**Hand-over after customer visit: ride-on mini excavator with canopy**

The customer hires out machines to landscapers and builders. They dig trenches, level ground and load spoil in back gardens and inside buildings. Today much of this is done by spade, because larger excavators can't get in. They want a small ride-on excavator with a dozer blade and a canopy. We should plan for 600 a year.

**Getting there**
- Passes a garden gateway 900 mm clear.
- Goes under the depot door, 2,600 mm high, ready to work.
- No more than 1,400 kg with driver, oil and fuel, for the customer's trailers.
- Climbs trailer ramps at 15 degrees.

**Working**
- Stands at least 950 mm wide when digging over the side.
- Digs 1,400 mm deep and reaches 2,800 mm from its turning axis.
- At least 8.5 kN at the bucket teeth, at the best bucket angle.
- Turns through full circles without a limit. The tail stays within 1,000 mm of the turning axis.
- Digs along walls: the digging gear must aim at least 45 degrees left and 35 degrees right of the driver's forward line.
- The blade lifts 130 mm above the ground, drops 200 mm below it, and clears a path as wide as the machine stands when digging.

**People**
- Hire customers are often beginners. While the driver gets on or off, no knocked lever may move anything.
- If the machine tips over, the canopy must protect a belted driver. It has to take 7 kN sideways at roof level.
- Engine oil, coolant, fuel and hydraulic oil are checked every day without tools.

**Surroundings**
Mud, grit and rain, with stones thrown into the running gear. Washed down between hires, and greased by the depot.

Processes and suppliers are open.

The designer's answer:

### Two widths in one machine

The gateway and the digging stance contradict each other: anything that passes 900 mm is too narrow to meet 950 mm. A fixed undercarriage therefore fails one of the two, whichever width I pick. I let the tracks move. Each track beam carries two box bars, 63.5 x 88.9 mm, which slide in cross tubes of the centre frame. One cylinder between the beams pushes both out by 103 mm. The tracks then measure 879 mm in and 1,085 mm out.

With the tracks out, 163 mm of each bar is still in its tube. If the whole 12.3 kN weight rests on one side, each bar takes 6.15 kN at 183 mm, or 1.1 kNm. That is about 32 MPa, even through the slot for the stop screw. The price is play. Stock tubes leave 1.6 mm a side, so a spread beam can tilt by about 1 degree.

The blade has to match the wide stance, so it gets a bolted wing at each end. For a gateway the six wing screws come out.

### Turning in a small circle

An engine behind the seat is the easy layout to service. But the seat base ends 630 mm behind the slewing axis, the engine with its feet needs 352 mm and the counterweight's wall 54 mm. That makes 1,036 mm, past the 1,000 mm limit. So the engine goes under the seat, and the seat tips forward on a hinged lid for the daily checks. The rounded counterweight then sweeps 867 mm.

A bought slewing bearing with 80 outer teeth carries the upper frame, and a 17-tooth pinion walks round it. Closed ports hold 360 Nm and a spring-applied brake 400 Nm, so the frame is held with 760 x 80/17 = 3.6 kNm. I estimate up to 3.1 kNm from digging at full swing. A rotary joint takes the oil down, so there is no end to the turning.

### Digging beside a wall

Slewing alone always aims the bucket along a line through the machine's middle. I hang the boom on a bracket that turns on two upright 40 mm kingpins. A cylinder of 180 mm stroke on a 125 mm arm gives about 93 degrees, set off-centre as 53 left and 40 right.

The boom is 1,321 mm between pins and the arm 889 mm. The boom cylinder could push from the front, using its full bore: 63 mm at 18 MPa gives 56 kN. There it would face the trench and the loaded bucket. I put it behind the boom, where it lifts by pulling in, and accept 43 kN. The bucket cylinder, 55 mm bore, gives 42.8 kN through a rocker and link.

For the frame I need a digging moment. The machine lifts about its rear wheels at 12.3 kN x 0.54 m = 6.6 kNm. At 1.65 m depth that is a 4 kN pull, acting 2.2 m below the kingpins: 9 kNm. I take 10 kNm. The kingpin bearings sit 172 mm apart, so each takes 58 kN. Two upright ribs carry this moment from the front wall across the slewing bearing.

### Blade and tracks

The blade can carry the machine, so its cylinder has a load-holding valve and a 30 MPa rating. At 63 mm bore that is 94 kN. The 25 mm pins see it in two sections, 47 kN over 487 mm², or 96 MPa. This load sets 12.7 mm lugs and a 12.7 mm blade back.

Rubber tracks suit lawns and paving. Each motor gives 960 Nm at a 148 mm pitch radius, 6.5 kN a side. Grease pushes the front idler out through a recoil spring with 11.6 kN preload, so a trapped stone pushes the idler back 18 mm instead of breaking something.

### Oil, engine and a dead lever

A 25 L/min pump at 18 MPa needs 7.5 kW plus its losses, which leaves 2.7 kW of a 10.2 kW diesel for those, the fan and the alternator; their sum is still to be made. Joysticks work four functions through pilot oil; three levers and two pedals push their spools directly. Cutting the pilot oil alone would leave those five alive. The main valve therefore has an inlet cut-off that only pilot oil opens, and the raised lock lever cuts the pump's oil to all nine.

### The roof

A folding canopy would suit a lower door, but 2,600 mm lets me keep a fixed one at 2,280 mm, with no hinges in its load path. The posts are 41.3 x 3 mm tube, 1.56 kNm each when fully yielded. Solid spigots of 2.5 kNm join them, so the splices are not the weak point. Sideways, four posts and six roof-bar ends give (4 x 1.56 + 6 x 1.1) kNm over about 1.3 m, or 10 kN.

### Making 600 a year

This volume suits laser-cut S355, press-brake bends and MAG welding in jigs. It asks for stock thicknesses, generous bend radii and a land for each bead. Sleeves, bars and posts are stock tube. The bearing seats are milled after welding, because weld heat would pull them out of flat. Pins are turned from 42CrMo4 and ground, and run in greased phosphor-bronze bushes. Track rollers and idlers are ductile-iron castings, the counterweight grey iron. Side covers and roof are pressed DC01 with shallow, sloping forms. Cut sheet edges can cut hands, so every one within reach is rounded to 0.5 mm: flat blanks in a brushing machine before bending, pressed covers by hand after trimming. The model draws these edges square. The joystick consoles are moulded ASA halves with draft.

I buy the engine, pump, valves, motors, cylinders, slewing bearing, rotary joint, tracks, seat and electrics.

### Order of assembly

The rotary joint and slewing bearing go on the centre frame, then the width cylinder, the complete track units and the blade. The upper frame follows, then counterweight, tanks, slew drive, battery, engine and radiator. Next come the swing cylinder and bracket, floor, controls, seat deck and covers. Boom, arm and bucket are pinned on, and the canopy is lowered on whole.

### Check against the brief

- **Gateway 900 mm:** 895 mm as drawn, wings off, but not yet shown as built. About 2 mm a side is left for all tolerances, and 1 degree of slew uses it up, so the bulges must get shallower. The tracks and the floor plate measure 879 mm, but the pressed bulges of the two lower side covers stand out further. They are 10 mm deep, on covers of 1.2 mm sheet whose inner faces lie 436.5 mm from the middle: 2 x (436.5 + 1.2 + 10) = 895 mm. Bulges of 16 mm would be stiffer, but make about 907 mm and miss the gateway by 7 mm.
- **Stance 950 mm:** met, 1,085 mm.
- **Door 2,600 mm:** met, 2,280 mm.
- **Mass 1,400 kg:** estimated at 1,200 to 1,250 kg; to be weighed.
- **Ramps 15 degrees:** the slope needs 3.2 kN and the motors give 13 kN. Grip and balance are to be tested.
- **Depth 1,400 mm, reach 2,800 mm:** estimated at 1,650 and 3,130 mm; to be measured.
- **Teeth 8.5 kN:** estimated at 10.2 kN at the best angle; to be tested.
- **Full circles, tail 1,000 mm:** met. Turning is endless; the counterweight sweeps 867 mm, and the canopy's rear splices, higher up, about 940 mm.
- **Aim 45 and 35 degrees:** met, 53 and 40.
- **Blade:** estimated 148 mm up, under its end plates, and 227 mm down; to be measured. Its path is met at 1,085 mm, wings on.
- **Knocked levers:** the inlet cut-off covers them once the lock lever is raised; to be tested. Lowered, it bars only the left side, so the right needs a bar too. On a slope a knocked swing pedal may still let the boom swing, so that cylinder needs load-holding valves.
- **Canopy 7 kN:** 10 kN by hand sum for the tubes alone. The front feet, on two M10 bolts each, and the wall flange below must be worked out; a tip-over test is still needed.
- **Daily checks:** a hand latch frees the seat, the tank caps lie under flaps, and the oil gauge shows through a window. The reach to the engine's dipstick, not yet drawn, and the coolant cap is to be tested.
- **Mud and washing:** track rollers and idlers are sealed, and the depot has 18 grease nipples besides the cylinders'. The electrics' protection against water jets isn't shown and must be specified.

Some weak spots remain. The arm must be run out before the boom comes down, or the bucket meets the blade. With beginners that stays open: the boom needs an interlock, or the customer must say whether a warning plate will do. The width cylinder's hoses bend to about 41 mm radius, so they need a compact hose rated for 40 mm or less. The recoil spring reaches an estimated 935 MPa at its stop and must be preset by its maker. The consoles' mould shut-offs are not settled.

design.py (build123d, millimetres) builds the pieces and their assembly, and ends with product, the parts list, where each made piece names the folder of its shop programs. Its other words: bodies: what moves as one, the first standing still; joins: how the copies of a body hold; joints: a tree, each at 0 in the pose drawn; stops: copies that meet at the end of a range; loops: pins that close a linkage; couples: gears, screws, belts and cables; springs: their two ends; cables: drawn only; order: each copy with the way it comes from, and how far; show: about six seconds of the product at work; along: threaded on before the wire is fixed; digs: goes into the ground; carries: the load of its use; yearly: how many are made in a year; spec: the ratings, loads, sizes and flows of such a product. Part 1 of 5:

FILE: design.py
"""Mini excavator, 1.2 t in working order, with canopy and extending tracks. x is the driver's left, y the rear."""
from functools import cache
from math import acos, atan2, cos, degrees, hypot, pi, radians, sin, sqrt, tan

from build123d import *


# Stock plate, tube and bar
SKIN, SHEET, P3, P5, P6, P8, P10, P13, P16, P19 = 1.21, 1.9, 3.04, 4.76, 6.35, 7.94, 9.53, 12.7, 15.88, 19.05
STRAP = (3, 38.1)  # flat bar
BEND = {SHEET: 3, STRAP[0]: 4, P3: 4, P5: 7, P6: 11, P10: 15, P13: 38}  # inside radius for each thickness
SLEEVE, BAR, PILLAR, ROOF_BAR = (76.2, 101.6, P5, 12), (63.5, 88.9, P6, 12), (50.8, 50.8, 3, 6), (38.1, 25.4, 3, 6)  # width, height, wall, corner
POST_D, POST_WALL, POST_R, RAIL_D, RAIL_WALL, LEVER_D, LEVER_WALL, LEVER_R = 41.275, 3, 85, 25.4, 2, 20.637, 3, 60

# Pivots
PIN, MAIN_PIN, KINGPIN, PLAY, TIGHT = 25, 30, 40, 0.1, 0.06  # a pressed bush closes by 0.04, and the zinc takes 0.02 of the play
SEAT = {PIN: 32, MAIN_PIN: 38, KINGPIN: 48}  # outside of each bush
BUSH = {PIN: 21, MAIN_PIN: 30, KINGPIN: 36}  # length of each bush
BOSS_D, MAIN_BOSS_D, KING_BOSS_D, COLLAR_D, COLLAR, KING_COLLAR = 44.45, 57.15, 63.5, 41.275, 28, 24
FLAG, EYE, GAP, LUG = 35, 44, 45, 55  # pin to its screw; cylinder eye; clevis gap; pin above a lug's foot
SCREW_BOSS_D, SPACER, STANDOFF, ROOF_BOSS, PORT, FILLER, NIPPLE, OUTLET, SEAL = 19.05, 15.5, 46.5, 33, 26, 30, 6, 4, 7

# Tracks; a beam's origin is the middle of its track
GAUGE, SPREAD, WHEELS, AXLE_Z = 453.5, 103, 540, 160
TRACK_W, TRACK_IN, PITCH_R, LINKS, TEETH = 178, 130, 148, 43, 13
BEAM_W, BEAM_H, BEAM_END = 70, 88, 370  # half width, half height, rear end
ROLLER_R, ROLLER_RIM, IDLER_RIM, ROLLERS = 65, (43, 59), 13, (-264, 4, 272)
ROLLER_Z = ROLLER_R - TRACK_IN
COVER = (-70, 20)
COVER_SCREWS = [(COVER[0], COVER[1] + s * 46) for s in (1, -1)]
YOKE_IN, YOKE_H, YOKE_BACK, RECOIL, SLACKEN = 43, 34.925, -361, 18, 42  # with the grease let out, the track's lugs lift over the idler
GUIDE_W, GUIDE_IN = 22, BEAM_W - P6 - P10  # on each wall a guide lies above, below and beside the yoke
SPRING_D, SPRING_WIRE, SPRING_COILS, SPRING_FITTED, SPRING_FREE = 80, 16, 9, 220, 262  # 11.6 kN as fitted
TENSIONER_L, PISTON = SPRING_FITTED + 10, SPRING_FITTED - 40
THRUST_Y = YOKE_BACK + TENSIONER_L + SLACKEN
MOTOR_X, BAND, HUB_PCD, MOTOR_PCD = -44, 84, 160, 140
GUARD_SCREWS = [(WHEELS + BEAM_H - P5 - SCREW_BOSS_D / 2, 0), *[(420, s * (BEAM_H - P5 - SCREW_BOSS_D / 2)) for s in (1, -1)]]
PAD_X = -BEAM_W - P10

# Centre frame and blade
SLEW_Y, SLEEVES, SLEEVE_Z, STOP_X, BAR_L = -70, (-290, 150), 180, 200, 266
SLEEVE_X = GAUGE - SPREAD + PAD_X
STOP_SLOT, STOP_SLOT_W = (SLEEVE_X - STOP_X - 2, SLEEVE_X - STOP_X + SPREAD - 1), 18  # for an M16 screw
SLEEVE_GREASE = [(s * (SLEEVE_X - 9), 14) for s in (1, -1)]
WIDTH_WAY = (SLEW_Y - 90, -36, SLEW_Y + 36, 36, 30)  # in each web, for the width cylinder and its hoses
DECK_Z = SLEEVE_Z + SLEEVE[1] / 2 + P10
PEDESTAL_D, PEDESTAL_WALL, FLANGE_Z, BASE_Z = 273.05, 9.525, 358, 424
PEDESTAL_HOLES, HOSE_HOLE, HOSE_Z = (-64, -116), 42, 296
ROTARY_PORTS, BLADE_PORTS = [(s * 13, -56, 320) for s in (1, -1)], (HOSE_Z + 7, HOSE_Z - 7)  # on the rotary joint: the width hoses' ports, and the heights of the blade hoses'
STUD_D, STUD_PITCH, STUD_L, PORT_DEPTH, ELBOW_RISE, ELBOW_LEG, ELBOW_TILT = 13.16, 1.337, 12, 14, 24, 34, 5  # hose elbows, G1/4 to ISO 1179
FRAME_HOLE, FRAME_HOLES = 56, [(0, SLEW_Y + s * 85) for s in (1, -1)]  # in the deck; the width hoses pass the front one in a grommet
HAND_HOLE = (140, 76, 25)  # at the rear, for the travel hoses and their fittings: width, height, corner
MODULE, RING_TEETH, PINION_TEETH, PINION_AT, OUTER_PCD, INNER_PCD, SLEW_PCD = 5, 80, 17, 50, 350, 256, 125
RING_GUARD, PINION_GUARD = (215, PINION_AT, 40), (72, PINION_AT + 180, 136)  # radius, side and angle of the gap
BACKLASH, PINION_BORE, KEYWAY = 0.3, 32, (10, 19.3)  # keyway to DIN 6885
SLEW_BOLT, RACE_D, RACE_BORE, RACE_SEAT, MOTOR_SPIGOT = 16, 300, 210, 1.5, 100  # the seats are milled after welding
SLEW_GREASE = [(INNER_PCD / 2, 0), (-68, 188)]  # over the raceway's grease way and over the teeth
LIFT_EYE, BLADE_ARM_X, BLADE_W, WING_W = (81, -305), 150, 853, 87.4
BLADE_PIVOT, HORN_PIN = (SLEEVES[0] - SLEEVE[0] / 2 - LUG, SLEEVE_Z), (-389, 265)
BLADE_FACE = [(-514, -23), (-428, 58, 230), (-411, 160), (-355, 156)]
BLADE_BACK = [(-362, 149.6), (-384, 35), (-457.5, 7.5)]
WING_X, WING_SCREWS = BLADE_W / 2 + P13, [(-392, 122), (-412, 50), (-452, 2)]

# Upper frame and body
FRAME_Z, FLOOR_Z, HOOD_Z = BASE_Z + P16, 715, 1052
WALL_X, WALL_Y, BULKHEAD_Y, FLANGE_X, DIMPLE = 385, -340, 145, 330, 5
COVER_X, COVER_Y, CORNER_R = WALL_X + STANDOFF + DIMPLE + SKIN, WALL_Y - SPACER - SHEET, 88
HOOD_X, HOOD_Y, HOOD_R, TAIL_Y, TAIL_R, WEIGHT_Z, WEIGHT_PARTING = 405, 695, 110, 753, 200, 690, 560
KING_Y, NOSES, SWING_Z, SWING_ARM, ANCHOR = -445, (491, 663), 577, (-124, -13), (-135, 110)
SIDE_SCREWS = [(-219, 477), (102, 672), (472, 490)]
CORNER_SCREWS, HOOD_SCREWS, REAR_SCREWS = [(110, 468), (110, 685)], [(340, 750), (340, 1005)], [(270, 760), (270, 990)]
HATCH_SCREWS = [(x, z) for x in (129, -129) for z in (810, 980)]
HINGE_X, HINGE, HINGE_R, HINGE_OUT, LID_OPEN, ISOLATOR = 55, (132, 1072), 12, P16 / 2 + 0.5 + P5, 75, (254, 957)
LID_Z, ENGINE_WAY, LATCH_Y, LATCH_SCREWS = HOOD_Z + 2 * P5, (-180, 268, 180, 535, 20), 510, [(32, 0), (-32, 0)]  # the opening under the seat and its latch
FLAP_X, FLAP_Y, FLAP_W, FLAP_L, FLAP_PIN, FLAP_OPEN = 312, 118, 100, 138, 5, 101.3
FILLER_WAY = (FLAP_X - 42, -12, FLAP_X + 42, 100, 8)  # under each flap
PILLAR_AT = (270, HOOD_Y - 2 * SHEET - STANDOFF - PILLAR[1] / 2)
WEIGHT_SCREWS = [(s * x, y) for s in (1, -1) for x, y in ((400, 570), (150, 714))]

# Power unit and tanks
CRANK, FAN, ENGINE_W, ENGINE_SCREW_Z, MOUNT_X, MOUNT_H = (430, 640), (400, 790), 200, 575, 160, 40
MOUNTS = [(x, CRANK[0] + s * 152) for s in (-1, 1) for x in (-MOUNT_X, MOUNT_X)]
PUMP_X, PUMP_PCD = -190, 106.4  # SAE A flange, spigot 82.55
TAIL_PIPE, SUMP_PLUG, SHROUD_X, CORE_X = (-205, 880), (15, CRANK[0]), 232, (255, 315)
TANK, TANK_AT, FILLER_Y, TANK_FEET, DRAIN = (180, 364, 200), (280, -128), 150, [(0, 150), (55, -150), (-55, -150)], (-45, -90)
GAUGE_AT, GAUGE_SCREWS, TANK_PORTS, PORT_L, NECK = -72, (50, 177), [(-45, 35), (45, 50)], 18, 30  # outlet and return both lie under the lowest level
OIL_PORTS = [*TANK_PORTS, (45, 105)]  # the pump's case drains past cooler and filter, under the oil
PORT_NUT, OIL_FILTER, FUEL_FILTER = 14, (64, 90), (50, 80)  # diameter and length
BATTERY, BATTERY_AT, BATTERY_POLES, PAD_GAP = (166, 126, 175), (-284, 290), [(62, -40), (-62, -40)], 4
FUSES, FUSE_SCREWS, RADIATOR_SCREWS = (0, 190), [(54, 0), (-54, 0)], [(285, 280), (285, 520)]
STRAP_SCREWS = [(0, s * (BATTERY[1] / 2 + 26)) for s in (1, -1)]
VALVE_Z, VALVE_SCREWS, CUT_OFF, HORN_AT = 628, [(x, y) for x in (90, -90) for y in (-230, -170)], (-112, 692), (-250, 200)

# Controls and seat
REST_X, REST_Y, REST_Z, STEP_Y, STEP_Z, REST_SCREWS, REST_SCREW_Z = 250, -290, 847, -60, 782, (-190, -79, -21, 94), 745
CONTROL_Y, CRANK_ARM, LEVER_Z, PEDAL_Z, LEVER_PITCH, PEDAL_X, PEDAL_W, PEDAL_TILT, THROW = -243, 38, 868, 893, 36, 150, 76, 18, 10
SHAFT, CLIP_GROOVE, GATE_X, STROKE, SPOOL_Y = 12, 9, 1.5 * LEVER_PITCH + P5, CRANK_ARM * tan(radians(THROW)), CONTROL_Y + CRANK_ARM
TRAVEL_LEVER = [(0, 0, 0), (0, 0, 70), (30, 21, 210), (30, 95, 567)]
BLADE_LEVER, GRIP_BORE = [(0, 0, 0), (0, 0, 70), (0, 88, 520)], LEVER_D - 0.8
CONSOLE_X, CONSOLE_W, CONSOLE_WALL, CONSOLE_LIFT, CONSOLE_FEET, LOOM_Y, LOOM_Z, LOCK_HOSE = 266, 60, 3, 4, (260, 320), 290, 76, (180, 236)
FOOT_HOLE, BOOM_HOLE, LOOM_HOLE, LOCK_HOLE, WALL_HOLE, WALL_SLOT = 36, 44, 34, 24.5, 66, [(0, 560), (0, 594)]  # where hoses pass in grommets
BRACKET_HOLE, BRACKET_SLOT = 60, [(0, 562), (0, 592)]
CONSOLE = [(112, 172, 12), (135, 0, 105), (432, 0, 85), (432, 155, 50), (298, 155, 20), (240, 218.6, 14)]
CONSOLE_SCREWS, STICK, STICK_TILT, STICK_PIVOT, SWITCH_Y, SWITCH_NECK = [(165, 105), (385, 90)], (176, 195.3), 20, 50, 345, 25
STICK_SCREWS = [(33, 0), (-33, 0)]
SEAT_SCREWS, LOCK = [(x, y) for x in (140, -140) for y in (290, 510)], (182, 150, 1072)
DECK_SCREWS, THROTTLE = [(s * 355, 190) for s in (1, -1)], (-364, 300)

# Canopy
POST_X, ROOF_RAIL_Z, SPLICE, TAB = 371, 2198, (22, 78), 96
SPIGOT_D, SPIGOT_L, SPIGOT_RING = 34.8, 85, 4  # inside each splice it reaches so far into both tubes
FRONT_POST = [(-267, FLOOR_Z + P5 + 6.6), (-367, 1025), (-302, 1576)]
BOW = [FRONT_POST[-1], (-228.6, ROOF_RAIL_Z), (580, ROOF_RAIL_Z), (709, 1723)]
HOOP = [BOW[-1], (748, 1579.4), (595, 1170)]
ROOF_X, ROOF_Y, ROOF_Z, CROWN, CROWN_R = 430, (-335, 735), 2134, (330, 2256), 3800
ROOF_BARS, ROOF_SCREW_X = (-73, 208, 489), 335
BAR_Z = ROOF_RAIL_Z + ROOF_BAR[1] / 2

# Front equipment: each member has its origin at its pivot
FOOT, BOOM_ROD, BRACKET_IN, ROD_OUT = (-177, 576), (-80, 726), 55, 72
KINGPIN_L = KING_COLLAR + 2 * P19 + BUSH[KINGPIN] + 2
BOOM_L, BOOM_W, BOOM_POSE, LEG, DIAPHRAGMS = 1321, 62, 15.75, -19.75, (82, 70)
BOOM_TOP, BOOM_BOTTOM = [(103, 212), (357, 865, 279), (107, 1226)], [(18, 1210), (213, 847, 290), (0, 206)]
BOOM_BARREL, ARM_BARREL, EAR_IN, FORK_IN, FORK_OUT, TIP_OUT = (331, 673), (435, 872), 38, 78, 112, 92
FOOT_BOLT, TIP_BOLT = FORK_OUT - 17, TIP_OUT - 10
ARM_L, ARM_POSE, LINK, ARM_BOSS = 889, -13.3, 150, 45
ARM_ROD, BUCKET_BARREL, ROCKER_PIN, AUX_VALVE = (-102, 120), (-165, -181), (-5, -797), (-23, -415)
ARM_SIDE = [(-25, -918, 24), (28, -918, 24), (36, 38, 30), (-22, 38, 30), (-95, -115, BEND[P6] + P6)]
BUCKET_W, BUCKET_POSE, LINK_PIN, BUCKET_TUBE, TUBE_D, LIP_Y = 178, 13, (38, -79), (65, -27), 63.5, 320
HEEL, LIP_Z, CUTTER_T = (312, -314, 107), 90, 14
TOOTH_X, TOOTH_SCREWS, CUTTER_SCREWS = (145, 0, -145), (117, 160), [(278, 126), (267, 83), (223, 90)]
FLAG_TO = {BOOM_BARREL: 92, ARM_BARREL: 197, ARM_ROD: -61, BUCKET_BARREL: 44, (0, 0): -56, LINK_PIN: -17}  # the way to each pin's screw

CLEVIS_GRIP, EAR_GRIP, BUCKET_GRIP = GAP + 2 * P13, 2 * (EAR_IN + P10), 2 * (ARM_BOSS + 0.5 + P13)

SIDE, FRONT, PLAN = Plane.YZ, Plane.XZ, Plane.XY
X, Y, Z = Vector(1, 0, 0), Vector(0, 1, 0), Vector(0, 0, 1)
CUT, KEEP, UP = Mode.SUBTRACT, Mode.INTERSECT, (Align.CENTER, Align.CENTER, Align.MIN)


# ---------------------------------------------------------------- outlines and features

def polar(r, angle, at=(0, 0)):
    return at[0] + r * cos(radians(angle)), at[1] + r * sin(radians(angle))


def ring_of(pcd, count, start=0, at=(0, 0)):
    return [polar(pcd / 2, start + 360 * k / count, at) for k in range(count)]


def both(points):
    return [(s * x, y) for s in (1, -1) for x, y in points]


def holes(d, points):
    return [(*p, d) for p in points]


def heading(a, b):
    return degrees(atan2(b[1] - a[1], b[0] - a[0]))


def along(a, b, distance):
    return polar(distance, heading(a, b), a)


def rounded(points, radii):
    """Lines through the points, with an arc of its radius at each inner one."""
    edges, start = [], points[0]
    for a, b, c, r in zip(points, points[1:], points[2:], radii):
        u, v = (b - a).normalized(), (c - b).normalized()
        back = r * tan(radians(u.get_angle(v)) / 2)
        if (b - u * back - start).length > 1e-4:
            edges.append(Edge.make_line(start, b - u * back))
        start = b + v * back
        if r:
            edges.append(Edge.make_tangent_arc(b - u * back, u, start))
    return edges + ([Edge.make_line(start, points[-1])] if (points[-1] - start).length > 1e-4 else [])


def outline(*corners):
    """A face from corners (x, y) or (x, y, radius)."""
    points = [Vector(c[:2]) for c in corners]
    edges = rounded([points[-1], *points, points[0]], [c[2] if len(c) > 2 else 0 for c in corners])
    first, last = edges.pop(0), edges.pop()
    closing = [Edge.make_line(last @ 0, first @ 1)] if (last @ 0 - first @ 1).length > 1e-4 else []
    return Face(Wire(edges + closing))


def oblong(x0, y0, x1, y1, r=0):
    return outline((x0, y0, r), (x1, y0, r), (x1, y1, r), (x0, y1, r))


def disc(d, at=(0, 0)):
    return Face(Wire.make_circle(d / 2, Plane((*at, 0))))


def around(*circles):
    """The face inside a band led anticlockwise round circles (x, y, r); r < 0 is a hollow, r = 0 a corner."""
    runs, edges = [], []
    for a, b in zip(circles, circles[1:] + circles[:1]):
        out = heading(a, b) - degrees(acos((a[2] - b[2]) / hypot(b[0] - a[0], b[1] - a[1])))
        runs.append((polar(a[2], out, a), polar(b[2], out, b), polar(1, out + 90)))
    for (start, end, way), following, circle in zip(runs, runs[1:] + runs[:1], circles[1:] + circles[:1]):
        edges += [Edge.make_line(start, end)] + ([Edge.make_tangent_arc(end, way, following[0])] if circle[2] else [])
    return Face(Wire(edges))


def slot(a, b, width):
    return around((*a, width / 2), (*b, width / 2))


def strip(t, *line):
    """The section of a bent sheet that lies left of the line; a corner's third number is its inside radius."""
    near, far = [], []
    for k, corner in enumerate(line):
        before = heading(line[k - 1], corner) if k else heading(corner, line[1])
        turn = (heading(corner, line[k + 1]) - before + 180) % 360 - 180 if k < len(line) - 1 else 0
        r = corner[2] if len(corner) > 2 else BEND[t] if turn else 0
        near.append((*corner[:2], r + t * (turn > 0)))
        far.append((*polar(t / cos(radians(turn / 2)), before + turn / 2 + 90, corner), r + t * (turn < 0)))
    return outline(*near, *far[::-1])


def plate(plane, t, shape, drilled=(), cutouts=()):
    """A flat piece, t thick from its plane, with holes (x, y, d) and cut-outs."""
    with BuildPart() as piece:
        with BuildSketch(plane):
            add(shape)
            for cutout in [*cutouts, *(disc(d, (x, y)) for x, y, d in drilled)]:
                add(cutout, mode=CUT)
        extrude(amount=t)
    return piece.part


def prism(plane, shape, start, end, mode=Mode.ADD):
    """Feature: the shape extruded between two distances from the plane."""
    add(plate(plane.offset(start), end - start, shape), mode=mode)


def pierce(plane, drilled, start=-3000, end=3000):
    """Feature: holes (x, y, d) square to the plane."""
    for x, y, d in drilled:
        prism(plane, disc(d, (x, y)), start, end, CUT)


def mound(plane, shape, height, taper):
    """A boss with sloping sides, standing on the plane."""
    with BuildPart() as piece:
        with BuildSketch(plane):
            add(shape)
        extrude(amount=height, taper=taper)
    return piece.part


def bent(plane, t, line, width):
    """A strip bent to the line, centred on the plane."""
    return plate(plane.offset(-width / 2), width, strip(t, *line))


def turned(*corners):
    """A round piece about z from its half section (radius, z)."""
    with BuildPart() as piece:
        with BuildSketch(FRONT):
            add(outline(*corners))
        revolve(axis=Axis.Z)
    return piece.part


def wheel(*half):
    """A round piece that is symmetric about z = 0, from the upper half of its section."""
    return turned(*half, *[(r, -z, *corner) for r, z, *corner in half[::-1]])


def sleeve(outer, bore, start, end, edge=0.5, cross=(), grease=0):
    """A turned ring or pin with chamfered ends; cross: the heights of holes for M8 cross bolts; grease: a hole in the middle, on +y."""
    r = outer / 2
    with BuildPart() as piece:
        add(turned((bore / 2, start), (r - edge, start), (r, start + edge), (r, end - edge), (r - edge, end), (bore / 2, end)))
        pierce(FRONT, [(0, z, 8.5) for z in cross])
        if grease:
            pierce(FRONT, [(0, (start + end) / 2, grease)], -outer, 0)
    return piece.part


def box_tube(plane, section, length):
    w, h, wall, r = section
    return plate(plane, length, oblong(-w / 2, -h / 2, w / 2, h / 2, r), cutouts=[oblong(wall - w / 2, wall - h / 2, w / 2 - wall, h / 2 - wall, r - wall)])


def tube(points, d, wall, radius):
    """A tube bent through the points."""
    points = [Vector(p) for p in points]
    with BuildPart() as piece:
        with BuildSketch(Plane(points[0], z_dir=points[1] - points[0])):
            Circle(d / 2)
            if wall:
                Circle(d / 2 - wall, mode=CUT)
        sweep(path=Wire(rounded(points, [radius] * len(points))))
    return piece.part


def gear(teeth):
    """Involute teeth of 20 degrees, the first on +x."""
    r = MODULE * teeth / 2
    base, root = r * cos(radians(20)), r - 1.25 * MODULE
    involute = lambda radius: degrees(tan(acos(base / radius)) - acos(base / radius))
    half = lambda radius: 90 / teeth - degrees(BACKLASH / 2 / r) + involute(r) - involute(max(radius, base))
    low = max(root, base)
    radii, edges = (low, (low + r + MODULE) / 2 - 0.6, r + MODULE), []
    for k in range(teeth):
        rise, fall = ([polar(q, 360 * k / teeth + s * half(q)) for q in radii] for s in (-1, 1))
        gap = [fall[0], polar(root, 360 * k / teeth + half(root)), polar(root, 360 * (k + 1) / teeth - half(root)), polar(low, 360 * (k + 1) / teeth - half(low))]
        edges += [Edge.make_three_point_arc(*rise), Edge.make_line(rise[2], fall[2]), Edge.make_three_point_arc(*fall[::-1])]
        edges += rounded([Vector(p) for p in gap], [0.52 * MODULE] * 2) if root < base else [Edge.make_line(gap[0], gap[3])]
    return Face(Wire(edges))


def pin_holes(*pins):
    """The bore for each flag pin, and the M8 hole for its screw."""
    return [h for p in pins for h in ((*p, PIN), (*polar(FLAG, FLAG_TO[p], p), 8))]


# ---------------------------------------------------------------- where the members stand

def on(frame, point, x=0):
    """A side-view point of a member, in the product."""
    return (frame * Pos(x, *point)).position


def way(frame, direction):
    return (frame * Pos(direction)).position - frame.position


def at(point, outward, toward=None):
    return Plane(point, x_dir=toward, z_dir=outward).location


def span(a, b, pin=X):
    """Origin at a, z toward b, x along the pin."""
    return at(a, b - a, pin)


def pair(x, t, frame=Location()):
    """A plate t thick on each side, its inner face at x."""
    return [frame * Pos(x, 0, 0), frame * Pos(-x - t, 0, 0)]


def ends(x, point=(0, 0), frame=Location()):
    """Both ends of a cross axis, z pointing outward."""
    return [frame * Pos(s * x, *point) * Rot(0, s * 90, 0) for s in (1, -1)]


def flag_at(frame, point, x, angle=None):
    return frame * at((-x, *point), -X, (0, *polar(1, FLAG_TO[point] if angle is None else angle)))


BEAMS = [Pos(s * GAUGE, 0, AXLE_Z) for s in (1, -1)]
HANDED = [BEAMS[0], BEAMS[1] * Rot(0, 180, 0)]  # x points outboard on both
SLEW = Pos(0, SLEW_Y, 0)
PINION = SLEW * Pos(*polar(MODULE * (RING_TEETH + PINION_TEETH) / 2, PINION_AT), 0)
BLADE = Pos(0, *BLADE_PIVOT)
BLADE_LUG = BLADE * Pos(0, *along(*BLADE_BACK[:2], 53)) * Rot(heading(*BLADE_BACK[:2]) + 90, 0, 0)
BRACKET = Pos(0, KING_Y, 0)
BOOM = BRACKET * Pos(0, *FOOT) * Rot(BOOM_POSE, 0, 0)
BOOM_LEG = BOOM * Rot(LEG, 0, 0)
ARM = Pos(on(BOOM, (0, BOOM_L))) * Rot(ARM_POSE, 0, 0)

BUCKET = Pos(on(ARM, (0, -ARM_L))) * Rot(BUCKET_POSE, 0, 0)
CHORD = on(BUCKET, LINK_PIN) - on(ARM, ROCKER_PIN)
KNUCKLE = on(ARM, ROCKER_PIN) + CHORD / 2 + CHORD.cross(X).normalized() * sqrt(LINK ** 2 - CHORD.length ** 2 / 4)

ROCKER, BUCKET_LINK = span(on(ARM, ROCKER_PIN), KNUCKLE), span(KNUCKLE, on(BUCKET, LINK_PIN))
WIDTH_X = GAUGE + PAD_X - LUG
TOP = Pos(0, 0, HOOD_Z + P5)
CONSOLES = [TOP * Pos(s * CONSOLE_X, 0, 0) for s in (1, -1)]
STICK_AT = Pos(0, *STICK) * Rot(STICK_TILT, 0, 0)
DIAL_AT = at((0, *along(*CONSOLE[4:], 44)), (0, *polar(1, heading(*CONSOLE[4:]) - 90)), X)
LID_HINGES, LATCH = [Pos(s * HINGE_X, *HINGE) for s in (1, -1)], Pos(0, LATCH_Y, LID_Z)
FLAPS = [Pos(s * FLAP_X, FLAP_Y, FLOOR_Z + P5 + FLAP_PIN) for s in (1, -1)]
TANKS = [Pos(s * TANK_AT[0], TANK_AT[1], FRAME_Z + SPACER) for s in (1, -1)]
PORTS = [f * at((x, TANK[1] / 2 + PORT_L, z), Y) for f, ports in zip(TANKS, (OIL_PORTS, TANK_PORTS)) for x, z in ports]  # oil out, back and case drain; fuel out and back
LEVERS = [Pos(s * LEVER_PITCH, CONTROL_Y, LEVER_Z) for s in (1, -1, 0)]
PEDALS = [Pos(s * PEDAL_X, CONTROL_Y, PEDAL_Z) for s in (1, -1)]
SPOOLS = [f * Pos(0, CRANK_ARM, 0) for f in LEVERS] + [f * Pos(s * (P3 - PEDAL_W) / 2, CRANK_ARM, 0) for f, s in zip(PEDALS, (1, -1))]
CLEVISES = [*[Pos(s * BLADE_ARM_X, BLADE_PIVOT[0] + LUG, SLEEVE_Z) * Rot(180, 0, 0) for s in (1, -1)], BLADE_LUG,
            *[at((s * (WIDTH_X + LUG), SLEW_Y, SLEEVE_Z), s * Y, -Z) for s in (1, -1)], at((ANCHOR[0], ANCHOR[1] + LUG, SWING_Z), -X, -Z)]
SPLICES = [span(Vector(s * POST_X, *a), Vector(s * POST_X, *b), pin) for s in (1, -1) for a, b, pin in ((BOW[0], BOW[1], -X), (BOW[3], BOW[2], X))]
STUB = Pos(0, 0, 15.875)  # a lever's tube stands on its hub
ACROSS = Rot(0, 90, 0)
BLADE_BOSSES = [BLADE * Pos(s * BLADE_ARM_X, 0, 0) * Rot(60, 0, 0) for s in (1, -1)]  # y points to a boss's grease nipple
PIVOT_BOSSES = [ARM * Pos(0, *ROCKER_PIN), ARM * Pos(0, 0, -ARM_L) * Rot(-90, 0, 0), BUCKET_LINK * Pos(0, 0, LINK)]
ARM_HUB, LINK_EYES = ARM * Rot(60, 0, 0), ends(ARM_BOSS, frame=BUCKET_LINK * Rot(-90, 0, 0))
KING_GREASE = [at((0, 0, -KINGPIN_L), -Z, X)], 38  # the mouths of a pin's grease ways, and their depth
FOOT_GREASE = [at((9, 0, s * FORK_OUT), s * Z, X) for s in (1, -1)], 48  # beside the cross bolt

# Cylinders: barrel pin, rod pin, pin axis, outside, barrel from and to, stroke, how far out as drawn, width of the two eyes
CYLINDERS = {
    "Boom": (on(BOOM, BOOM_BARREL), on(BRACKET, BOOM_ROD), X, 73, 70, 518, 305, 0, 2 * EAR_IN - 1, 2 * BRACKET_IN - 1),
    "Arm": (on(BOOM, ARM_BARREL), on(ARM, ARM_ROD), X, 65, 45, 408, 275, 275, 2 * EAR_IN - 1, 2 * EAR_IN - 1),
    "Bucket": (on(ARM, BUCKET_BARREL), KNUCKLE, X, 65, 40, 455, 240, 240, 2 * EAR_IN - 1, EYE),
    "Blade": (on(BLADE_LUG, (LUG, 0)), Vector(0, *HORN_PIN), X, 73, 45, 225, 68, 0, EYE, EYE),
    "Swing": (Vector(*ANCHOR, SWING_Z), Vector(SWING_ARM[0], KING_Y + SWING_ARM[1], SWING_Z), Z, 65, 45, 430, 180, 82, EYE, EYE),
    "Width": (Vector(-WIDTH_X, SLEW_Y, SLEEVE_Z), Vector(WIDTH_X, SLEW_Y, SLEEVE_Z), Z, 60, 45, 385, 2 * SPREAD, 2 * SPREAD, EYE, EYE),
}
PORT_SIDE = {name: Rot(0, 0, -90 * (name == "Width")) for name in CYLINDERS}  # the width cylinder's ports look forward, clear of the belly plate


def barrel_ports(name):
    """At the cap and at the gland; z points out of the port, x toward the rod."""
    d, start, end = CYLINDERS[name][3:6]
    return [PORT_SIDE[name] * at((-d / 2 - 12, 0, z), -X, Z) for z in (start + 22, end - 30)]


# The ports that take an elbow, x along its leg; the blade's first is tilted, so that its hose passes over the second
ELBOW_PORTS = {"Blade barrel": [f * Rot(0, 0, -tilt) for f, tilt in zip(barrel_ports("Blade"), (ELBOW_TILT, 0))], "Width barrel": barrel_ports("Width")[:1],
               "Rotary joint body": [at(p, -Y, -Z) for p in ROTARY_PORTS]}
ELBOWS = [frame * port for frame, ports in zip((span(*CYLINDERS["Blade"][:3]), span(*CYLINDERS["Width"][:3]), SLEW), ELBOW_PORTS.values()) for port in ports]


# ---------------------------------------------------------------- pins, bosses and standard parts

def make_bush(pin=PIN, grease=0):
    return sleeve(SEAT[pin] + TIGHT, pin, -BUSH[pin], 0, grease=grease)


def make_seal():  # DIN 3760, with a dust lip
    r, lip = SEAT[PIN] / 2, (PIN - PLAY) / 2
    return turned((r, 0), (r, -SEAL), (r - 1, -SEAL), (r - 1, -2), (lip + 1.5, -2), (lip + 1.5, -5), (lip, -5), (lip, -4), (lip + 0.5, -2), (lip, -1), (lip, 0))


def greased(blank, mouths, depth):
    """A pin with a tapped way from each mouth, and an outlet into its bush."""
    bore = turned((0, 0), (NIPPLE / 2, 0), (NIPPLE / 2, -8), (2.5, -8), (2.5, 1.5 - depth), (0, -depth)) + plate(SIDE, 25, disc(OUTLET, (0, 5 - depth)))
    with BuildPart() as pin:
        add(blank)
        add([mouth * bore for mouth in mouths], mode=CUT)
    return pin.part


def make_nipple():
    """Flush type, DIN 3405."""
    with BuildPart() as nipple:
        prism(PLAN, outline(*ring_of(8, 6)), 0, 3)
        prism(PLAN, disc(NIPPLE), -5.5, 0)
        add(turned((0, 1), (2.5, 3), (0, 3)), mode=CUT)
    return nipple.part


def make_flag_pin(grip):
    return sleeve(PIN - PLAY, 0, -grip - 1, P6 + 5, 1.5)


def make_flag():
    return plate(PLAN, P6, around((0, 0, 20), (FLAG, 0, 11)), [(0, 0, PIN + 0.2), (FLAG, 0, 9)])


def make_rocker_pin():
    half = ARM_BOSS + 0.5 + P10 + COLLAR
    return sleeve(PIN - PLAY, 0, -half, half, 1.5, [half - COLLAR / 2, COLLAR / 2 - half])


def make_foot_pin():
    return greased(sleeve(MAIN_PIN - PLAY, 0, -FORK_OUT, FORK_OUT, 1.5, [FOOT_BOLT]), *FOOT_GREASE)


def make_tip_pin():
    return sleeve(MAIN_PIN - PLAY, 0, -TIP_OUT, TIP_OUT, 1.5, [TIP_BOLT])


def headed_pin(d, head, length, cross):
    r = (d - PLAY) / 2
    with BuildPart() as pin:
        add(turned((0, -length), (r - 1.5, -length), (r, 1.5 - length), (r, 0), (head / 2, 0), (head / 2, 5), (head / 2 - 1, 6), (0, 6)))
        pierce(FRONT, [(0, -cross, 8.5)])
    return pin.part


def make_rod_pin():
    return headed_pin(MAIN_PIN, BOSS_D, 2 * ROD_OUT + 20, 2 * ROD_OUT + 8)


def make_kingpin():
    return greased(headed_pin(KINGPIN, 50.8, KINGPIN_L, KING_COLLAR / 2), *KING_GREASE)


def make_pin_collar():
    return sleeve(COLLAR_D, PIN, 0, COLLAR, cross=[COLLAR / 2])


def make_screw_boss(length=SPACER):
    return sleeve(SCREW_BOSS_D, 8, 0, length)


def make_clevis_lug():
    return plate(SIDE, P13, around((0, -35, 0), (LUG, 0, 29), (0, 35, 0)), [(LUG, 0, PIN), (LUG - FLAG, 0, 8)])


@cache
def bolt(d, length):
    """ISO 4017 hexagon bolt."""
    flats, high = {8: (13, 5.3), 10: (16, 6.4), 12: (18, 7.5), 16: (24, 10)}[d]
    with BuildPart() as piece:
        with BuildSketch():
            RegularPolygon(flats / 2, 6, major_radius=False)
        extrude(amount=high)
        prism(PLAN, disc(d), -length, 0)
    return piece.part


@cache
def screw(d, length, head="cap"):
    """ISO 4762 cap, ISO 7380 button, ISO 10642 countersunk or pan-head screw."""
    r, cap = d / 2, {6: 5, 8: 6.5, 10: 8}.get(d)
    top = {"cap": lambda: [(r, 0), (cap, 0), (cap, d)], "button": lambda: [(r, 0), (0.875 * d, 0), (0.85 * d, 0.2 * d), (0.35 * d, 0.55 * d)],
           "flat": lambda: [(r, -0.62 * d), (1.12 * d, 0)], "pan": lambda: [(r, 0), (4, 0), (4, 2), (2.6, 3.5)]}[head]()
    with BuildPart() as piece:
        add(turned((0, -length), (r, -length), *top, (0, top[-1][1])))
        with BuildSketch(PLAN.offset(top[-1][1])):
            RegularPolygon(0.3 * d, 6, major_radius=False)
        extrude(amount=-0.4 * d, mode=CUT)
    return piece.part


@cache
def lock_nut(d):
    """ISO 7040 nut."""
    flats, high, top = {8: (13, 6.8, 9.2), 10: (16, 8.4, 11.4), 12: (18, 10.8, 14.4), 16: (24, 14.8, 19.6)}[d]
    with BuildPart() as piece:
        with BuildSketch():
            RegularPolygon(flats / 2, 6, major_radius=False)
        extrude(amount=high)
        prism(PLAN, disc(0.9 * flats), high, top)
        pierce(PLAN, [(0, 0, d)])
    return piece.part


def plain_nut(d, flats, high):
    with BuildPart() as nut:
        with BuildSketch():
            RegularPolygon(flats / 2, 6, major_radius=False)
            Circle(d / 2, mode=CUT)
        extrude(amount=high)
    return nut.part


def make_elbow():
    with BuildPart() as elbow:
        add(plain_nut(STUD_D, 19, 10))
        prism(PLAN, disc(STUD_D), -STUD_L, ELBOW_RISE)
        prism(PLAN, oblong(-8.5, -8.5, 8.5, 8.5), ELBOW_RISE - 8.5, ELBOW_RISE + 8.5)
        prism(SIDE, disc(16, (0, ELBOW_RISE)), 0, ELBOW_LEG)  # the hose's ferrule
    return elbow.part


def tap_ports(piece):
    """Feature: the holes for a piece's elbows."""
    for port in ELBOW_PORTS.get(piece, ()):
        pierce(Plane(port), [(0, 0, STUD_D)], -PORT_DEPTH, 0)


def cylinder_eye(width, pin=PIN):
    with BuildPart() as eye:
        prism(SIDE, disc(54), -EYE / 2, EYE / 2)
        prism(SIDE, disc(pin + 15), -width / 2, width / 2)
    return eye.part


def make_barrel(name):
    _, _, _, d, start, end, stroke, _, width, _ = CYLINDERS[name]
    with BuildPart() as barrel:
        add(cylinder_eye(width))
        prism(PLAN, oblong(-16, -16, 16, 16), 0, start)
        prism(PLAN, disc(d), start, end)
        for z in (start + 22, end - 30):  # G1/4 ports
            prism(Plane(PORT_SIDE[name] * SIDE.location), disc(22, (0, z)), -d / 2 - 12, 0)
        tap_ports(f"{name} barrel")
        if name == "Boom":
            prism(SIDE, disc(26, (0, start + 22)), 0, d / 2 + 14)
            pierce(SIDE, [(0, start + 22, 13)], d / 2, d)
        pierce(PLAN, [(0, 0, d - 10)], end - 55 - stroke, end - 25)
        pierce(PLAN, [(0, 0, 30)], end - 25, end)
        pierce(SIDE, [(0, 0, PIN)])
    return barrel.part


def make_rod(name):
    a, b, _, d, _, end, stroke, out, _, width = CYLINDERS[name]
    tail = end - 55 - stroke + out - (b - a).length
    pin = MAIN_PIN if name == "Boom" else PIN
    with BuildPart() as rod:
        add(cylinder_eye(width, pin))
        prism(PLAN, disc(30 - PLAY), tail, 0)
        prism(PLAN, disc(d - 10 - PLAY), tail, tail + 30)
        pierce(SIDE, [(0, 0, pin)])
    return rod.part


# ---------------------------------------------------------------- tracks and beams

def make_track():
    half = [(TRACK_W / 2, TRACK_IN), (TRACK_W / 2, 140), (68, AXLE_Z), (22, AXLE_Z), (12, 154)]
    section = outline(*half, *both(half)[:4:-1])
    run, arc = 2 * WHEELS, pi * PITCH_R
    places = []
    for k in range(LINKS):
        lap, s = divmod(arc / 2 + k * 2 * (run + arc) / LINKS, run + arc)
        places.append(Rot(180 * lap, 0, 0) * Pos(0, WHEELS - max(s - arc, 0), 0) * Rot(-180 + degrees(min(s, arc) / PITCH_R), 0, 0))
    lugs = [mound(Plane((s * 28, 0, TRACK_IN + 4), X, -Z), oblong(-13, -21, 13, 21), 30, 8) for s in (1, -1)]
    pocket = plate(PLAN.offset(120), 30, oblong(-12, -20, 12, 20))
    with BuildPart() as track:
        for turn in (Rot(0, 0, 0), Rot(180, 0, 0)):
            add(turn * plate(FRONT.offset(-WHEELS), run, section))
            add(turn * Solid.revolve(FRONT.offset(WHEELS) * section, 180, Axis((0, -WHEELS, 0), X)))
        add([p * lug for p in places for lug in lugs])
        add([p * pocket for p in places], mode=CUT)
    return track.part


def make_sprocket():
    flank = [(TRACK_IN - 0.05, -7.2, 2), (146, -2.6, 3), (146, 2.6, 3), (TRACK_IN - 0.05, 7.2, 2)]
    teeth = outline(*[(*polar(r, 360 * k / TEETH + angle), corner) for k in range(TEETH) for r, angle, corner in flank])
    return plate(SIDE.offset(-P19 / 2), P19, teeth, [(0, 0, 136.4), *holes(11, ring_of(HUB_PCD, 9))])


def make_travel_motor():
    with BuildPart() as motor:
        prism(SIDE, oblong(-39, -39, 39, 39, 6), -130, MOTOR_X - P13)
        prism(SIDE, disc(114), MOTOR_X - P13, MOTOR_X)
        prism(SIDE, disc(172), MOTOR_X, -30)
        prism(SIDE, disc(80), -30, 50)
        prism(SIDE, disc(100), 20, 40)
        pierce(SIDE, holes(10, ring_of(MOTOR_PCD, 6, 30)))
    return motor.part


def make_motor_hub():
    face = -P19 / 2
    with BuildPart() as hub:
        add(Rot(0, 90, 0) * turned((40.03, -29), (92, -29), (92, face), (68, face), (68, 36), (64, 38), (64, 78), (60, 82), (0, 82), (0, 50.1),
                                   (40.03, 50.1), (40.03, 40.1), (50.1, 40.1), (50.1, 19.9), (40.03, 19.9)))
        pierce(SIDE, holes(10, ring_of(HUB_PCD, 9)), -40, 0)
        for plug in (polar(44, -25), polar(44, 215)):  # oil filler and drain
            prism(SIDE, disc(24, plug), 82, 85)
            pierce(SIDE, [(*plug, 9)], 80, 85)
    return hub.part


def housing_outline():
    return around((BEAM_END + P13, -BEAM_H, 0), (WHEELS, 0, BEAM_H), (BEAM_END + P13, BEAM_H, 0))


def make_motor_plate():
    return plate(SIDE.offset(MOTOR_X - P13), P13, housing_outline(), [(WHEELS, 0, 114.4), *holes(11, ring_of(MOTOR_PCD, 6, 30, (WHEELS, 0)))])


def make_motor_band():
    start, rear, r = BEAM_END + P13, WHEELS + BEAM_H, BEAM_H - P5
    return plate(SIDE.offset(MOTOR_X - P13 - BAND), BAND, strip(P5, (start, -BEAM_H), (rear, -BEAM_H, r), (rear, BEAM_H, r), (start, BEAM_H)))


def make_motor_guard():
    return plate(SIDE.offset(MOTOR_X - P13 - BAND - P3), P3, housing_outline(), holes(9, GUARD_SCREWS))


def make_beam_end():
    inner = MOTOR_X - P13 - BAND - P3
    return plate(FRONT.offset(-BEAM_END - P13), P13, oblong(inner, -BEAM_H - 5, BEAM_W + 4, BEAM_H + 5, 12), cutouts=[slot((-108, -25), (-108, 25), 44)])


def beam_outline(top):
    return outline((BEAM_END, -BEAM_H), (BEAM_END, top), (-548, top), (-548, 62), (-587, 0, 100), (-534, -BEAM_H))


def make_beam(side=1):
    """The outer wall and the top, bent in one."""
    line = [(side * BEAM_W, -BEAM_H), (side * BEAM_W, BEAM_H), (-side * BEAM_W, BEAM_H)]
    with BuildPart() as beam:
        prism(FRONT, strip(P6, *line[::side]), -BEAM_END, 600)
        prism(SIDE, beam_outline(100), -100, 100, KEEP)
        prism(PLAN, slot((0, -600), (0, -360), 36), 0, 100, CUT)
        prism(SIDE, oblong(COVER[0] - 6, COVER[1] - 36, COVER[0] + 50, COVER[1] + 22, 12), -100, 100, CUT)
        pierce(SIDE, [(y, ROLLER_Z, 13) for y in ROLLERS] + holes(6, COVER_SCREWS))
    return beam.part


def make_beam_wall():
    return plate(SIDE, P6, beam_outline(BEAM_H - P6), [(y, ROLLER_Z, 13) for y in ROLLERS])


def make_beam_cover():
    y, z = COVER
    with BuildSketch() as shape:
        add([oblong(y - 59, z - 48, y + 59, z + 38, 22), slot(*COVER_SCREWS, 20)])
    return plate(SIDE, SHEET, shape.sketch, holes(6.6, COVER_SCREWS))


def make_beam_pad():
    return plate(SIDE, P10, oblong(SLEEVES[0] - 55, -42, SLEEVES[1] + 55, 72, 12))


def make_slide_bar():
    with BuildPart() as bar:
        add(box_tube(SIDE, BAR, BAR_L))
        prism(PLAN, slot(*[(x, 0) for x in STOP_SLOT], STOP_SLOT_W), 0, 50, CUT)
    return bar.part


def make_guide():
    return plate(PLAN, P10, oblong(0, -555, GUIDE_W, YOKE_BACK - 10))


def make_thrust_plate():
    inside = BEAM_W - P6 - 0.1
    return plate(FRONT.offset(-THRUST_Y - P13), P13, oblong(-inside, -45, inside, 60, 4), [(0, 0, 17)])


YOKE = [(s * (YOKE_IN + P10), y) for s, y in ((1, -WHEELS - 26), (1, YOKE_BACK), (-1, YOKE_BACK), (-1, -WHEELS - 26))]


def make_yoke():
    with BuildPart() as yoke:
        add(bent(PLAN, P10, YOKE, 2 * YOKE_H))
        pierce(SIDE, [(-WHEELS, 0, PIN)])
        pierce(FRONT, [(0, 0, 17)])
    return yoke.part


def make_idler():  # filled with grease between its two seals
    hub, rim = YOKE_IN - 1, IDLER_RIM
    with BuildPart() as idler:
        add(wheel((SEAT[PIN] / 2, hub), (27, hub), (30, 8, 6), (108, 8, 4), (112, rim), (TRACK_IN, rim)))
        for centre in ring_of(144, 6):
            add([mound(Plane((*centre, s * 14), X, -s * Z), disc(54), 14, 8) for s in (1, -1)], mode=CUT)
    return idler.part


def make_idler_axle():
    return sleeve(PIN - PLAY, 0, 0.5 - GUIDE_IN, GUIDE_IN - 0.5, 1.5)


def make_recoil_spring():  # the coils are drawn as their envelope
    return plate(PLAN, SPRING_FITTED, disc(SPRING_D), [(0, 0, SPRING_D - 2 * SPRING_WIRE)])

def make_tensioner():  # set up with its spring in a press
    seat, barrel, flange = SPRING_FITTED, 22.5, SPRING_D / 2
    return turned((0, -30), (8, -30), (8, RECOIL), (barrel, RECOIL), (barrel, seat), (flange, seat), (flange, TENSIONER_L), (16, TENSIONER_L),
                  (16, PISTON + 30), (18, PISTON + 30), (18, PISTON - SLACKEN - 3), (0, PISTON - SLACKEN - 3))


def make_tensioner_ram():  # ends in the grease valve
    back = THRUST_Y - YOKE_BACK
    return turned((0, PISTON), (17.95, PISTON), (17.95, PISTON + 15), (15.95, PISTON + 15), (15.95, back), (8, back), (8, back + 36), (4, back + 36), (4, back + 50), (0, back + 50))


def make_roller():  # filled with grease between its two seals
    hub, (inner, outer) = BEAM_W - P6 - 1, ROLLER_RIM
    return wheel((SEAT[PIN] / 2, hub), (28, hub), (ROLLER_R - 2, outer), (ROLLER_R, outer - 2), (ROLLER_R, inner), (22, inner - 6, 6))


def make_roller_axle():
    with BuildPart() as axle:
        add(sleeve(PIN - PLAY, 0, P6 - BEAM_W, BEAM_W - P6, 1.5))
        for s in (1, -1):
            add(Pos(0, 0, s * (BEAM_W - P6)) * Rot(90 - s * 90, 0, 0) * turned((0, 0), (6, 0), (6, -24), (5.1, -24), (5.1, -30), (0, -33)), mode=CUT)
    return axle.part


# ---------------------------------------------------------------- centre frame and blade

STOP_SCREWS, ROTARY_SCREWS = both([(STOP_X, y) for y in SLEEVES]), both([(62, SLEW_Y)])
JIG_HOLES = ring_of(236, 4, 45)  # hold the flange while it is faced


def make_sleeve():
    with BuildPart() as piece:
        add(box_tube(SIDE.offset(-SLEEVE_X), SLEEVE, 2 * SLEEVE_X))
        pierce(PLAN, holes(16, both([(STOP_X, 0)])), 0, 60)  # tapped in line with the deck
        pierce(PLAN, holes(NIPPLE, SLEEVE_GREASE), 0, 60)
    return piece.part


def frame_outline():
    front, rear, x = SLEEVES[0] - 26, SLEEVES[1] + 26, SLEEVE_X - 20
    half = [(x, front, 8), (x, front + 75, 20), (165, front + 140, 40), (165, rear - 140, 40), (x, rear - 75, 20), (x, rear, 8)]
    return outline(*half, *[(-a, b, r) for a, b, r in half[::-1]])


def make_frame_deck():
    return plate(PLAN.offset(DECK_Z - P10), P10, frame_outline(), holes(16, STOP_SCREWS) + holes(10, ROTARY_SCREWS) + holes(FRAME_HOLE, FRAME_HOLES))


def make_belly_plate():
    return plate(PLAN.offset(SLEEVE_Z - SLEEVE[1] / 2 - P6), P6, frame_outline(), [(0, SLEW_Y, 160)])


def make_frame_web():  # closes the box between deck and belly plate behind each blade arm
    y, z = SLEEVE[0] / 2, SLEEVE[1] / 2
    return plate(SIDE.offset(-P6 / 2), P6, oblong(SLEEVES[0] + y, -z, SLEEVES[1] - y, z), cutouts=[oblong(*WIDTH_WAY)])


def make_pedestal():
    with BuildPart() as pedestal:
        add(plate(PLAN.offset(DECK_Z), FLANGE_Z - DECK_Z, disc(PEDESTAL_D), [(0, 0, PEDESTAL_D - 2 * PEDESTAL_WALL)]))
        for angle in PEDESTAL_HOLES:
            pierce(SIDE.rotated((0, 0, angle)), [(0, HOSE_Z, HOSE_HOLE)], 0, 200)
        w, h, r = HAND_HOLE
        prism(FRONT, oblong(-w / 2, HOSE_Z - h / 2, w / 2, HOSE_Z + h / 2, r), -200, 0, CUT)
    return pedestal.part


def make_pedestal_flange(faced=True):
    with BuildPart() as flange:
        add(plate(PLAN.offset(FLANGE_Z), P19, disc(400), [(0, 0, RACE_BORE), *holes(9, JIG_HOLES), *holes(SLEW_BOLT + 1.5, ring_of(OUTER_PCD, 6))]))
        if faced:  # leaves a spigot for the toothed ring
            add(plate(PLAN.offset(FLANGE_Z + P16), P19, disc(410), [(0, 0, RACE_D - 0.2)]), mode=CUT)
    return flange.part


def make_pedestal_gusset():
    r = PEDESTAL_D / 2
    return plate(FRONT.offset(-P10 / 2), P10, outline((r, DECK_Z), (r + 48, DECK_Z), (r + 24, FLANGE_Z), (r, FLANGE_Z)))


def make_horn():
    back, front = SLEW_Y - sqrt((PEDESTAL_D / 2) ** 2 - (GAP / 2) ** 2), SLEEVES[0] - 26
    shape = around((*HORN_PIN, 29), (front - 14, DECK_Z, 0), (back, DECK_Z, 0), (back, FLANGE_Z, 0), (-264, FLANGE_Z, 0), (-304, 352, -38))
    return plate(SIDE, P13, shape, [(*HORN_PIN, PIN), (*polar(FLAG, 10, HORN_PIN), 8)])


def make_lifting_eye():
    with BuildPart() as eye:
        prism(PLAN, disc(30), 0, 6)
        prism(PLAN, disc(14), 6, 24)
        with Locations(Pos(0, 0, 44) * Rot(90, 0, 0)):
            Torus(21, 6)
    return eye.part


def make_rotary_body():
    with BuildPart() as body:
        prism(PLAN, around((-62, 0, 16), (0, 0, 46), (62, 0, 16), (0, 0, 46)), DECK_Z, DECK_Z + 12)
        prism(PLAN, disc(88), DECK_Z, 430)
        for x, y, z in ROTARY_PORTS:
            prism(FRONT, disc(22, (x, z)), 0, -y)
        tap_ports("Rotary joint body")
        pierce(PLAN, holes(11, both([(62, 0)])))
        pierce(PLAN, [(0, 0, 56)], 290, 430)
        pierce(PLAN, [(0, 0, 66)], 290, 302)
    return body.part


def make_rotary_spindle():
    with BuildPart() as spindle:
        add(turned((0, 290.1), (32.9, 290.1), (32.9, 301.9), (27.97, 301.9), (27.97, 431), (36, 431), (36, 490), (0, 490)))
        prism(PLAN, oblong(-9.8, -85, 9.8, 0), 431, 446)  # the tongue that the base plate drives
    return spindle.part


def make_slew_ring():
    low, r = FLANGE_Z + P16, RACE_D / 2
    with BuildPart() as ring:
        prism(PLAN.rotated((0, 0, PINION_AT)), gear(RING_TEETH), low, low + 43)
        add(turned((0, low), (r, low), (r, 392), (r + 7, 399), (r, 406), (r, BASE_Z), (0, BASE_Z)), mode=CUT)
        pierce(PLAN, holes(SLEW_BOLT, ring_of(OUTER_PCD, 6)))
    return ring.part


def make_slew_race():
    r, top, (x, y) = RACE_D / 2 - 0.05, BASE_Z + RACE_SEAT, SLEW_GREASE[0]
    with BuildPart() as race:
        add(turned((RACE_BORE / 2, 380), (r, 380), (r, 392), (r + 7, 399), (r, 406), (r, top), (RACE_BORE / 2, top)))
        pierce(PLAN, holes(SLEW_BOLT, ring_of(INNER_PCD, 6, 30)))
        pierce(PLAN, [(x, y, OUTLET)], 396, top)
        pierce(SIDE, [(y, 399, OUTLET)], x, RACE_D)
    return race.part


def make_blade_plate(width=BLADE_W):
    edge, lean = BLADE_FACE[0], heading(*BLADE_FACE[:2])
    with BuildPart() as blade:
        add(bent(SIDE, P6, BLADE_FACE[::-1], width))
        bevel = [polar(1.5, lean - 90, edge), polar(20, lean - 30, polar(1.5, lean - 90, edge)), polar(20, lean - 90, edge)]
        prism(SIDE, outline(*bevel), -width, width, CUT)
    return blade.part


def make_blade_back():  # carries the arms and the cylinder's lugs
    top, knee, toe = BLADE_BACK
    return bent(SIDE, P13, [toe, knee, along(top, knee, 0.9)], BLADE_W)


def make_blade_end(screw_hole=12, t=P13):
    return plate(SIDE, t, outline(*BLADE_FACE[:2], (*BLADE_FACE[2], BEND[P6] + P6), (*BLADE_FACE[3], 4), (-378, 30, 10), (-482, -32)), holes(screw_hole, WING_SCREWS if screw_hole else ()))


def make_blade_arm():  # its root reaches round the back's knee
    top, knee, toe = BLADE_BACK
    y, z = along(knee, toe, 35)
    shape = around((0, 0, 18), (*along(top, knee, 8), 0), (y, z, 0), (y, z - 8, 0))
    return plate(SIDE.offset(-P16 / 2), P16, shape, [(0, 0, BOSS_D)], [outline(top, (*knee, BEND[P13] + P13), toe)])


def make_blade_boss():
    return sleeve(BOSS_D, SEAT[PIN], -EYE / 2, EYE / 2, grease=NIPPLE)


# ---------------------------------------------------------------- upper frame

def placed(frame, points):
    return [tuple((frame * Pos(*p)).position)[:2] for p in points]


SLEW_SCREWS = placed(PINION, ring_of(SLEW_PCD, 4))
TANK_SCREWS = [p for tank in TANKS for p in placed(tank, TANK_FEET)]
POST_SCREWS = both([(FLANGE_X, FRONT_POST[0][0] + s * 34) for s in (1, -1)])
FLOOR_SCREWS, BULKHEAD_SCREWS = both([(FLANGE_X, -60)]), both([(FLANGE_X, 192)])
WALL_NUTS = sorted(POST_SCREWS + FLOOR_SCREWS + BULKHEAD_SCREWS, reverse=True)
FOOT_SCREWS = both([(21, 48), (21, -48)])
HOOP_SCREWS = both(placed(Pos(*PILLAR_AT), FOOT_SCREWS))
LOCK_SCREWS = [(LOCK[0], y) for y in (180, 198)]
CONSOLE_FOOT_SCREWS = both([(CONSOLE_X, y) for y in CONSOLE_FEET])
DRAINS = [p for tank in TANKS for p in placed(tank, [DRAIN])]


def make_base_plate(faced=True):
    x, front = COVER_X - 5, COVER_Y + 5
    shape = outline((-x, front, CORNER_R - 5), (x, front, CORNER_R - 5), (x, TAIL_Y - 16, TAIL_R - 16), (-x, TAIL_Y - 16, TAIL_R - 16))
    drilled = holes(SLEW_BOLT + 1.5, ring_of(INNER_PCD, 6, 30, (0, SLEW_Y))) + holes(13.5, WEIGHT_SCREWS) + holes(11, MOUNTS + RADIATOR_SCREWS) + holes(9, TANK_SCREWS)
    tapped = holes(10, SLEW_SCREWS) + holes(8, placed(Pos(*BATTERY_AT), STRAP_SCREWS)) + holes(NIPPLE, placed(SLEW, SLEW_GREASE))
    openings = [disc(140, (0, SLEW_Y)), oblong(-10, SLEW_Y - 90, 10, SLEW_Y), disc(MOTOR_SPIGOT, placed(PINION, [(0, 0)])[0]), disc(90, SUMP_PLUG), *[disc(44, p) for p in DRAINS]]
    with BuildPart() as base:
        add(plate(PLAN.offset(BASE_Z), P16, shape, drilled + tapped, openings))
        if faced:  # the race's seat and the motor's bore are cut in one set-up, which fixes the gears' distance
            add(SLEW * plate(PLAN.offset(BASE_Z), RACE_SEAT, disc(RACE_D), [(0, 0, RACE_BORE - 4)]), mode=CUT)
    return base.part


def gear_guard(radius, toward, gap):
    """A rolled band under the base plate, open on one side."""
    with BuildPart() as guard:
        with BuildSketch(FRONT.rotated((0, 0, toward + gap / 2))):
            add(oblong(radius, 376, radius + P3, BASE_Z))
        revolve(axis=Axis.Z, revolution_arc=360 - gap)
    return guard.part


def make_front_wall():
    windows = [slot(*WALL_SLOT, WALL_HOLE), oblong(-175, SWING_Z - 52, -62, SWING_Z + 42, 16), oblong(180, 478, 230, 636, 10)]
    return plate(FRONT.offset(-WALL_Y - P13), P13, oblong(-WALL_X, FRAME_Z, WALL_X, FLOOR_Z), cutouts=windows)


def make_oval_grommet(line, hole, lip=2):
    with BuildPart() as grommet:
        add(plate(FRONT.offset(-lip), P13 + 2 * lip, slot(*line, hole + 2 * lip), cutouts=[slot(*line, hole - 2 * lip)]))
        add(plate(FRONT, P13, slot(*line, hole + 4 * lip), cutouts=[slot(*line, hole)]), mode=CUT)
    return grommet.part


def make_side_wall(side=1):
    line = [(side * WALL_X, FRAME_Z), (side * WALL_X, FLOOR_Z), (side * (FLANGE_X - 22), FLOOR_Z)]
    with BuildPart() as wall:
        prism(FRONT, strip(P6, *line[::side]), -510, -WALL_Y - P13)
        prism(SIDE, outline((215, 800), (215, 600), (300, 530), (520, 530), (520, 800)), -500, 500, CUT)  # the battery lifts out over it
        prism(PLAN, oblong(*FILLER_WAY).moved(Pos((side - 1) * FLAP_X, 0)), FLOOR_Z - P6, FLOOR_Z, CUT)
        pierce(PLAN, holes(11, WALL_NUTS))
    return wall.part
